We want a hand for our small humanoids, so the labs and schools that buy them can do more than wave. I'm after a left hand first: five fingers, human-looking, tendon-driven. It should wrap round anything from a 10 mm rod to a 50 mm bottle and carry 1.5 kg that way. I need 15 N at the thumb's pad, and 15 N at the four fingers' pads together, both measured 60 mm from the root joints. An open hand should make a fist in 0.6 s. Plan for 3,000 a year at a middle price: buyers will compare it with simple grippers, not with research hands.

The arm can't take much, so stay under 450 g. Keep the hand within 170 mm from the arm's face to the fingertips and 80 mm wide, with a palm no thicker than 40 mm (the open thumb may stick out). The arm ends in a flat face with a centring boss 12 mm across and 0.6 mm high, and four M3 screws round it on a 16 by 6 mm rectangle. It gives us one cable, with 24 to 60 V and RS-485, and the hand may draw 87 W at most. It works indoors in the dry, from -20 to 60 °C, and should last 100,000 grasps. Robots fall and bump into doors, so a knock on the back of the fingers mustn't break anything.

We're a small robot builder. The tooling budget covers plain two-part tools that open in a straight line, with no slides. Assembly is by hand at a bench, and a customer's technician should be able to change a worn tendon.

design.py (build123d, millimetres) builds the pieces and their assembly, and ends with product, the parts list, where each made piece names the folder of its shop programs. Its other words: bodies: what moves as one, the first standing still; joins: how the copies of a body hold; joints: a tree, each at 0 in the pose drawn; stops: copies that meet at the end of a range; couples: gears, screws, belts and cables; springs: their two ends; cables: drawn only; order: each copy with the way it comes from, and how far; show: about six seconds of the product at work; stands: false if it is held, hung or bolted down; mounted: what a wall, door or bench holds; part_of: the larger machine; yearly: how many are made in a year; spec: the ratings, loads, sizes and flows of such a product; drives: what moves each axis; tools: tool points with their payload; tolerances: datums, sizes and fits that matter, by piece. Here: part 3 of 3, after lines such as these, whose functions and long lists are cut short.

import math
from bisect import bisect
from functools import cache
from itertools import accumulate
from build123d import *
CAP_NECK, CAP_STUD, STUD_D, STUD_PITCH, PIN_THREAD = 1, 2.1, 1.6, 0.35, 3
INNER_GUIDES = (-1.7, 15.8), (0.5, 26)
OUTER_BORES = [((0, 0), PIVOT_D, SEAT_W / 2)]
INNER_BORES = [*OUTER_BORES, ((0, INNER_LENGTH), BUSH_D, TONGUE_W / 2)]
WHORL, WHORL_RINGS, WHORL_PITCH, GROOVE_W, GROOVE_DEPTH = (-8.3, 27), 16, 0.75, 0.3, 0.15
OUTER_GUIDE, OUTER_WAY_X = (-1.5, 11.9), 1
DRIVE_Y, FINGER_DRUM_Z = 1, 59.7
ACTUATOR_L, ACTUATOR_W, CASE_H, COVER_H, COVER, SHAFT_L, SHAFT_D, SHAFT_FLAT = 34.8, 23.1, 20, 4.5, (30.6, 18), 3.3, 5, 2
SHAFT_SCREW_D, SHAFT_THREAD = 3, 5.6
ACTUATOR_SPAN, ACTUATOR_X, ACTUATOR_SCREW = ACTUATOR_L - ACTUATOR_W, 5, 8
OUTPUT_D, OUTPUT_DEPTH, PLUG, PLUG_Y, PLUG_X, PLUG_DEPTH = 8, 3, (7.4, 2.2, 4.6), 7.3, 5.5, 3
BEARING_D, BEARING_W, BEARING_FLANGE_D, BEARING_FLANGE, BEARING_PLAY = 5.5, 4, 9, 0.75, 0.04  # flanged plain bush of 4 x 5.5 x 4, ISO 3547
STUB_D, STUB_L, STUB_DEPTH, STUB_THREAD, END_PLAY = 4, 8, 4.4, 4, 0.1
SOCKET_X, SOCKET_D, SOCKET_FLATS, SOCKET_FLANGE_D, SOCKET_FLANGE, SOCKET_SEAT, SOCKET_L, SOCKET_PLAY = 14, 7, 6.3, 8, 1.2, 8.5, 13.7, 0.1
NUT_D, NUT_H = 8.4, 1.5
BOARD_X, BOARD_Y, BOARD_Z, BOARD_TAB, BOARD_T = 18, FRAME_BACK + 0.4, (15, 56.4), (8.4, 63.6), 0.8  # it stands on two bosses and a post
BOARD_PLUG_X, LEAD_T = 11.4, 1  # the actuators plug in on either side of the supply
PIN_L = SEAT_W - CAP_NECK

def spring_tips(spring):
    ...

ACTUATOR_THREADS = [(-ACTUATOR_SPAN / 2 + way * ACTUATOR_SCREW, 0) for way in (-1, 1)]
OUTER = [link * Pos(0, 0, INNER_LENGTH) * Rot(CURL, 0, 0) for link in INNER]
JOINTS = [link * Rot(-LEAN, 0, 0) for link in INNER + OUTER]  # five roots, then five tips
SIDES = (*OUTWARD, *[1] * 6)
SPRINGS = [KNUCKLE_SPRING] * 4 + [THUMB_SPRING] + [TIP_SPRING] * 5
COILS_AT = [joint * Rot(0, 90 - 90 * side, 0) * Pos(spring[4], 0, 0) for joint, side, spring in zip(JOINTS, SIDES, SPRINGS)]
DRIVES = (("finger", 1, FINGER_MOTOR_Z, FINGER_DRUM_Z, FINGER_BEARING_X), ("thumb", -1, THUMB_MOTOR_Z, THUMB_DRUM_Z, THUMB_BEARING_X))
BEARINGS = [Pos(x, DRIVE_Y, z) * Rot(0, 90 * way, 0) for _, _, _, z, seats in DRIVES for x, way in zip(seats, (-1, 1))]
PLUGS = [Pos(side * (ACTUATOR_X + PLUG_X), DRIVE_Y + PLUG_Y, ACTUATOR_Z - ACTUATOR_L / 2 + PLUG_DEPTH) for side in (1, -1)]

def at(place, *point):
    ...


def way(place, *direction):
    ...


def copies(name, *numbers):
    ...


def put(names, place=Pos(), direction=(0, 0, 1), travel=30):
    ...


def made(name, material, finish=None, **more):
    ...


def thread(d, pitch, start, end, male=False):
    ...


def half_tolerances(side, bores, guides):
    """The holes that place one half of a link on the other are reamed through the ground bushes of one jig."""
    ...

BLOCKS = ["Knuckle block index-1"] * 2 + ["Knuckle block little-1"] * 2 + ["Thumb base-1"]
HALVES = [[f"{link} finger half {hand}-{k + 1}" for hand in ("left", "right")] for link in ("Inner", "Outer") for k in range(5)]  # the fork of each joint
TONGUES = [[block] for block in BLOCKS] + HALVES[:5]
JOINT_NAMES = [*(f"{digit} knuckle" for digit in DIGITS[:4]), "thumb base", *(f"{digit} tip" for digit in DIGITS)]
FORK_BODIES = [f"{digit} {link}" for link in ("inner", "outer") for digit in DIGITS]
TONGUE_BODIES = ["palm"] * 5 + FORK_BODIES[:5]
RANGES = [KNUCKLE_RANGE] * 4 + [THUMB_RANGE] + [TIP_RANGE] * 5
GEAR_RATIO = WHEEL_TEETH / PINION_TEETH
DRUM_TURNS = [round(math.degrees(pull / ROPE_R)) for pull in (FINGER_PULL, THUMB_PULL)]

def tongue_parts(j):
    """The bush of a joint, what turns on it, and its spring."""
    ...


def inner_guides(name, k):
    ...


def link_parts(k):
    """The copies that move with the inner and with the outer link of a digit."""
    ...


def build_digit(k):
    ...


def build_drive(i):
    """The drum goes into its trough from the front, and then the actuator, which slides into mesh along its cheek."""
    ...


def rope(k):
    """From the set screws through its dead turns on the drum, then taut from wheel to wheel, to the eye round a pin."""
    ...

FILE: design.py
def lead(points, board_x):
    """A flat lead of four wires that turns round the board's lower edge into its plug."""
    end = [((board_x, BOARD_Y + BOARD_T + 0.8, BOARD_Z[0] + dz), (0, 0, 1)) for dz in (-0.4, 1.5)]
    return {"d": LEAD_T, "finish": "black rubber", "through": [["palm", list(point), list(direction)] for point, direction in points + end]}


def bus_lead(plug):
    x, y, z = at(plug, 0, 0, -PLUG[2])
    return lead([((x, y, z), (0, 0, -1)), ((x, y, BOARD_Z[0] - 0.4), (0, 0, -1)), ((x * 1.04, y + 3.25, BOARD_Z[0] - 3.6), (0, 1, 0))],
                math.copysign(BOARD_PLUG_X, x))


CAST, SILVER, RUBBER = "aluminium A380", "#b4b5c2 satin nickel", "rubber NBR"
ACTUATOR = "brushless geared servo actuator 214:1, 0.86 N m, 12 to 24 V, with driver and absolute encoder"

product = {
    "name": "Five-finger tendon-driven robot hand",
    "yearly": 3000,
    "pieces": {
        "Frame": made("frame", CAST),
        "Wrist plate": made("wrist_plate", "aluminium 6061-T6", "clear anodised aluminium"),
        "Palm shell": made("palm_shell", CAST, SILVER),
        "Palm skin": made("palm_skin", RUBBER, "#3b3c3e rubber"),
        "Back shell": made("back_shell", CAST, SILVER),
        "Knuckle block index": made("knuckle_block_index", CAST, SILVER),
        "Knuckle block little": made("knuckle_block_little", CAST, SILVER),
        "Thumb base": made("thumb_base", CAST, SILVER),
        "Board": made("board", "FR4"),
        "Finger drum": made("finger_drum", "aluminium 7075-T6"),
        "Thumb drum": made("thumb_drum", "aluminium 7075-T6"),
        "Inner finger half right": made("inner_half_right", CAST, SILVER),
        "Inner finger half left": made("inner_half_left", CAST, SILVER),
        "Grip band": made("grip_band", RUBBER, "#2a2a2c rubber"),
        "Outer finger half right": made("outer_half_right", CAST, SILVER),
        "Outer finger half left": made("outer_half_left", CAST, SILVER),
        "Fingertip pad": made("tip_pad", RUBBER, "#2a2a2c rubber"),
        "Pivot pin": made("pivot_pin", "case-hardening steel 16MnCr5", "blackened steel",
                          threads=[thread(STUD_D, STUD_PITCH, (0, 0, -PIN_L), (0, 0, PIN_THREAD - PIN_L))]),
        "Pivot cap": made("pivot_cap", "cold-heading steel C10C", "blackened steel",
                          threads=[thread(STUD_D, STUD_PITCH, (0, 0, -CAP_NECK - STUD_PITCH), (0, 0, -CAP_NECK - CAP_STUD), True)]),
        "Bush": made("bush", "phosphor bronze"),
        "Rope roller": made("roller", "aluminium 7075-T6", "black anodised aluminium"),
        "Thumb roller": made("thumb_roller", "aluminium 7075-T6", "black anodised aluminium"),
        "Spring arbor": made("spring_arbor", "acetal (POM)", "black plastic"),
        "Sheave": made("sheave", "phosphor bronze"),
        "Knuckle spring": made("knuckle_spring", "spring steel", "blackened steel", flexible=True),
        "Thumb spring": made("thumb_spring", "spring steel", "blackened steel", flexible=True),
        "Return spring": made("return_spring", "spring steel", "blackened steel", flexible=True),
        "Overload spring": made("overload_spring", "spring steel"),
        "Rope sleeve": made("rope_sleeve", "aluminium 7075-T6"),
        "Pinion": made("pinion", "alloy steel 42CrMo4"),
        "Wheel": made("wheel", "alloy steel 42CrMo4"),
        "Actuator case": {"bought": ACTUATOR, "finish": "black anodised aluminium", "material": "aluminium", "grams": 43.5,
                          "threads": [thread(2.5, 0.45, (x, y, -CASE_H), (x, y, 4.8 - CASE_H)) for x, y in ACTUATOR_THREADS]},
        "Actuator output": {"bought": ACTUATOR, "finish": "steel", "material": "steel", "grams": 1.5,
                            "threads": [thread(SHAFT_SCREW_D, 0.5, (0, 0, SHAFT_L), (0, 0, SHAFT_L - SHAFT_THREAD))]},
        "Drum bearing": {"bought": "flanged plain bush 4x5.5x4, steel with PTFE lining", "finish": "steel", "material": "steel", "grams": 0.5},
        "Drum stub": {"bought": "hardened and ground pull-out dowel pin 4x8, g6, with M2 thread", "finish": "steel", "material": "steel", "grams": 0.7,
                      "threads": [thread(2, 0.4, (0, 0, STUB_L), (0, 0, STUB_L - STUB_THREAD))]},
        # Socket and nut are ordered in their RoHS grade, with trivalent chrome over nickel.
        "Wrist socket": {"bought": "keyed push-pull socket, size 00, 4 pins, 2 A, for mounting from behind", "finish": "chrome", "material": "brass", "grams": 2.4,
                         "threads": [thread(SOCKET_D, 0.5, (0, 0, 0), (0, 0, SOCKET_SEAT), True)]},
        "Socket nut": {"bought": "slotted ring nut M7x0.5", "finish": "chrome", "material": "brass", "grams": 0.2,
                       "threads": [thread(SOCKET_D, 0.5, (0, 0, 0), (0, 0, NUT_H))]},
        "Bus plug": {"bought": "keyed 4-pin plug, 1.2 mm pitch, 2.5 A", "finish": "white plastic", "material": "PA6", "grams": 0.1},
        "Eye pin": {"bought": "hardened dowel pin ISO 8734 1.5x5", "finish": "steel", "material": "steel", "grams": 0.07},
        "Guide pin": {"bought": "hardened dowel pin ISO 8734 2x6", "finish": "steel", "material": "steel", "grams": 0.15},
        "Block dowel": {"bought": "hardened dowel pin ISO 8734 2x6", "finish": "steel", "material": "steel", "grams": 0.15},
        "Link screw": {"bought": "ISO4762 M1.6x5"},
        "Side screw": {"bought": "ISO4762 M1.6x5"},
        "Crest screw": {"bought": "ISO4762 M1.6x5"},
        "Block screw": {"bought": "ISO4762 M2.5x8"},
        "Back screw": {"bought": "ISO4762 M2x5"},
        "Thumb screw": {"bought": "ISO4762 M2.5x12"},
        "Actuator screw": {"bought": "ISO10642 M2.5x6"},
        "Plate screw": {"bought": "ISO10642 M2x6"},
        "Pinion screw": {"bought": "ISO7380 M3x5"},
        "Board screw": {"bought": "ISO7045 M2x4"},
        "Rope set screw": {"bought": "ISO4026 M2x3"},
    },
    # Rollers, arbors and sheaves turn freely on their bushes and pins, a return spring has a leg on each body, and sleeve and eye pin give 5.5 mm
    # against the overload spring; each is listed with the body that carries it
    "bodies": {
        "palm": ["Frame-1"],
        **{FORK_BODIES[k + 5 * link]: link_parts(k)[link] for k in range(5) for link in (0, 1)},
        **{f"{name} pinion": [f"{part}-{i + 1}" for part in ("Actuator output", "Pinion", "Pinion screw")] for i, (name, *_) in enumerate(DRIVES)},
        "finger drum": ["Finger drum-1", "Wheel-1", *copies("Drum stub", 1, 2), *copies("Rope set screw", *range(1, 9))],
        "thumb drum": ["Thumb drum-1", "Wheel-2", *copies("Drum stub", 3, 4), *copies("Rope set screw", 9, 10)],
    },
    # Screws, pivot pins, the rope's anvil screws and the socket's nut go in with medium thread lock.
    # Pivot pins, the bores of sheaves and rollers, and the gears' teeth are greased as they go in, with synthetic PTFE grease for -40 to 120 C;
    # ropes, rope grooves and the drums' barrels stay dry.
    "joins": [
        ["Palm skin-1", "Palm shell-1", "glue"],
        *([f"Grip band-{k + 1}", half, "glue"] for k in range(5) for half in HALVES[k]),
        *([f"Fingertip pad-{k + 1}", HALVES[k + 5][0], "glue"] for k in range(5)),  # its right side unbuttons from the screws, so that the rope can be changed
        *([f"Pivot cap-{j + 1}", HALVES[j][SIDES[j] < 0], "press"] for j in range(10)),
        *([f"Bush-{j + 1}", tongue, "press"] for j in range(10) for tongue in TONGUES[j]),
        *([f"Guide pin-{k + 1}", BLOCKS[k], "press"] for k in range(4)),
        *([pin, HALVES[k][0], "press"] for k in range(5) for pin in inner_guides("Guide pin", k)),
        *([f"Guide pin-{k + 15}", HALVES[k + 5][0], "press"] for k in range(5)),
        *([f"Block dowel-{n}", "Frame-1", "press"] for n in (1, 2)),
        *([f"Drum bearing-{n}", "Frame-1", "press"] for n in (1, 2, 3, 4)),
        *([f"Drum stub-{n}", "Finger drum-1" if n < 3 else "Thumb drum-1", "glue"] for n in (1, 2, 3, 4)),  # weak retaining compound: a screw in its thread draws it out
        ["Wheel-1", "Finger drum-1", "glue"], ["Wheel-2", "Thumb drum-1", "glue"],  # retaining compound; the flat carries the torque
        *([f"Rope sleeve-{k + 1}", f"Overload spring-{k + 1}", "press"] for k in range(4)),
        *([f"Bus plug-{n}", f"Actuator case-{n}", "press"] for n in (1, 2)),  # a friction lock, which pulls apart by hand
    ],
    "joints": [
        *({"name": f"{name} drive", "type": "hinge", "on": "palm", "moves": f"{name} pinion", "at": [side * ACTUATOR_X, DRIVE_Y, z],
           "axis": [-1, 0, 0], "range": [0, round(turn * GEAR_RATIO)]}
          for (name, side, z, _, _), turn in zip(DRIVES, DRUM_TURNS)),
        *({"name": f"{name} drum", "type": "hinge", "on": "palm", "moves": f"{name} drum", "at": [sum(seats) / 2, DRIVE_Y, z], "axis": [1, 0, 0]}
          for name, _, _, z, seats in DRIVES),
        *({"name": JOINT_NAMES[j], "type": "hinge", "on": TONGUE_BODIES[j], "moves": FORK_BODIES[j], "at": at(JOINTS[j]),
           "axis": way(JOINTS[j], 1, 0, 0), "range": [0, RANGES[j]]} for j in range(10)),
    ],
    "stops": [{"joint": JOINT_NAMES[j], "at": end, "between": [HALVES[j][0], TONGUES[j][0]]} for j in range(10) for end in (0, RANGES[j])],
    "couples": [
        *({"follows": f"{name} drum", "drive": f"{name} drive", "ratio": 1 / GEAR_RATIO, "between": [f"Wheel-{i + 1}", f"Pinion-{i + 1}"]}
          for i, (name, *_) in enumerate(DRIVES)),
        *({"follows": JOINT_NAMES[j], "drive": f"{DRIVES[j % 5 // 4][0]} drum", "ratio": RANGES[j] / DRUM_TURNS[j % 5 // 4], "cable": True} for j in range(10)),
    ],
    "springs": [{"copy": tongue_parts(j)[2], "from": [TONGUE_BODIES[j], at(COILS_AT[j], *spring_tips(SPRINGS[j])[SIDES[j] < 0])],
                 "to": [FORK_BODIES[j], at(COILS_AT[j], *spring_tips(SPRINGS[j])[SIDES[j] > 0])]} for j in range(10)],
    # An actuator's driver limits it to 0.86 N m, which is 235 N of rope and under a third of the motor's peak current when it holds; it resists 3.1 N m.
    # Its speed is that on 23.5 V.
    "drives": [{"joint": f"{name} drive", "by": [f"Actuator case-{i + 1}", f"Actuator output-{i + 1}"], "rated": 0.86, "peak": 0.86, "speed": 615}
               for i, (name, *_) in enumerate(DRIVES)],
    "tools": [{"on": "Fingertip pad-2", "at": at(OUTER[1], 0, *WHORL), "payload_kg": 1.5}],  # the whole grasp carries this, not one tip
    # Rails: 24 to 60 V from the host through the wrist socket and the supply lead to J1, 1.9 A at 24 V and 0.9 A at 58 V; the host's stop button cuts it.
    #   23.5 V, 0.95 A from converter U1 through J2 and its bus lead to the finger actuator, and the same from U2 through J3 and its bus lead to the thumb actuator.
    #   On a supply under 25 V both converters pass it on, less 1.5 V.
    #   Clamps D4 and D5 take the actuators' braking energy. 3.3 V, 0.1 A from U3 for the board's controller and transceivers.
    # Each actuator holds its own driver, encoder and temperature sensor, and talks on the two data wires of its bus lead.
    # The host's RS-485 pair is in the supply lead.
    # The five tendons are braided UHMWPE rope that breaks at 1.2 kN, above the 850 N at which an actuator gives way. As a joint closes, the rope lifts off
    # its sheave or roller and gains lever: from 5.2 to 12 mm at a knuckle, and from 2.8 to 5.3 at a tip; at the thumb's base it keeps 5.3.
    "cables": [
        *(rope(k) for k in range(5)),
        *(bus_lead(plug) for plug in PLUGS),
        lead([((SOCKET_X, DRIVE_Y, SOCKET_L), (0, 0, 1)), ((11.4, 3.2, 17.4), (-1, 1, 0)),
              ((7, 6.9, 13.8), (-0.5, 0.4, -1)), ((2.4, 11, 11), (-1, 1.1, 0))], 0),
    ],
    # Each rope is spliced round its pin before the outer link is shut, and threaded as the digit is built. Its tail goes through the drum's cross hole
    # with the drum run back five turns and a half, and the actuator winds the dead turns on. With the digit open, the tail is drawn taut
    # and locked against the anvil screw; it is set again in the same way, with the shells off.
    "order": [
        {"put": ["Frame-1"]},
        put(copies("Block dowel", 1, 2)),
        *({"put": [f"Drum bearing-{b + 1}"], "path": [[BEARING_W * v for v in way(BEARINGS[b], 0, 0, -1)], [0, -20, 0]]} for b in range(4)),
        put(["Wrist plate-1"], direction=(0, 0, -1)), put(["Plate screw-1"], direction=(0, 0, -1)),
        *build_drive(1),
        {"put": ["Wrist socket-1"], "path": [[0, 0, 12], [0, -20, 0]]}, put(["Socket nut-1"], direction=(0, 0, -1)),  # its four wires are soldered on first, with tin-silver-copper SAC305
        *build_drive(0),
        *(step for block, digits, screws in ((BLOCKS[0], (0, 1), (1, 2)), (BLOCKS[2], (2, 3), (3, 4))) for step in (
            {"group": f"on {block}", "steps": [{"put": [block]}, *build_digit(digits[0]), *build_digit(digits[1])]},
            put([f"@on {block}"]), put(copies("Block screw", *screws), travel=90))),
        {"group": "on Thumb base-1", "steps": [{"put": ["Thumb base-1"]}, *build_digit(4)]},
        put(["@on Thumb base-1"], direction=(0, -1, 0)), *(put([screw], direction=(0, 1, 0)) for screw in copies("Thumb screw", 1, 2)),
        {"put": copies("Bus plug", 1, 2), "path": [[0, 0, -3.5], [0, 20, 0]]},
        put(["Board-1"], direction=(0, 1, 0)), put(copies("Board screw", 1, 2), direction=(0, 1, 0)),
        put(["Back shell-1"], direction=(0, 1, 0)), put(copies("Back screw", 1, 2, 3, 4), direction=(0, 1, 0)),
        {"group": "palm cover", "steps": [{"put": ["Palm shell-1"]}, put(["Palm skin-1"], direction=(0, -1, 0))]},
        {"put": ["@palm cover"], "path": [[0, -3.6, 0], [0, -6, -1], [0, -27, 0], [0, -24, 4], [0, -30, 14]]},
        put(copies("Side screw", 1, 2, 3, 4), direction=(0, 1, 0)),
        {"put": copies("Crest screw", 1, 2), "path": [[0, 0, 8.5], [0, -20, 0]]},
    ],
    "show": [
        {"move": {"finger drive": 165, "thumb drive": 80}, "seconds": 1.2},
        {"move": {"finger drive": 0, "thumb drive": 0}, "seconds": 1},
        {"move": {"finger drive": 330}, "seconds": 1.2},
        {"move": {"finger drive": 0}, "seconds": 0.8},
        {"move": {"thumb drive": 140}, "seconds": 1},
        {"move": {"thumb drive": 0}, "seconds": 0.8},
    ],
    "tolerances": {f"{link} finger half {hand}": half_tolerances(side, *holes) for hand, side in (("left", -1), ("right", 1))
                   for link, holes in (("Inner", (INNER_BORES, INNER_GUIDES)), ("Outer", (OUTER_BORES, [OUTER_GUIDE])))},
    "stands": False,
    "mounted": ["Wrist plate-1"],
    "part_of": "humanoid robot's arm",
    "spec": {"size": [70, None, 151], "grams": 365, "volts": 60, "watts": 87, "celsius": [-20, 60],
             # 15 N at the thumb's pad, and at the four fingers' together, 60 mm from the root joints
             "work": [{"drive": f"{name} drive", "by": "motor", "out": JOINT_NAMES[j], "travel": RANGES[j], "newtons": 900, "rated": 860}
                      for name, j in (("finger", 1), ("thumb", 4))],
             "loads": [{"on": "Fingertip pad-5", "newtons": 15, "way": way(OUTER[4], 0, 1, 0), "at": at(OUTER[4], 0, *WHORL)}]},
}
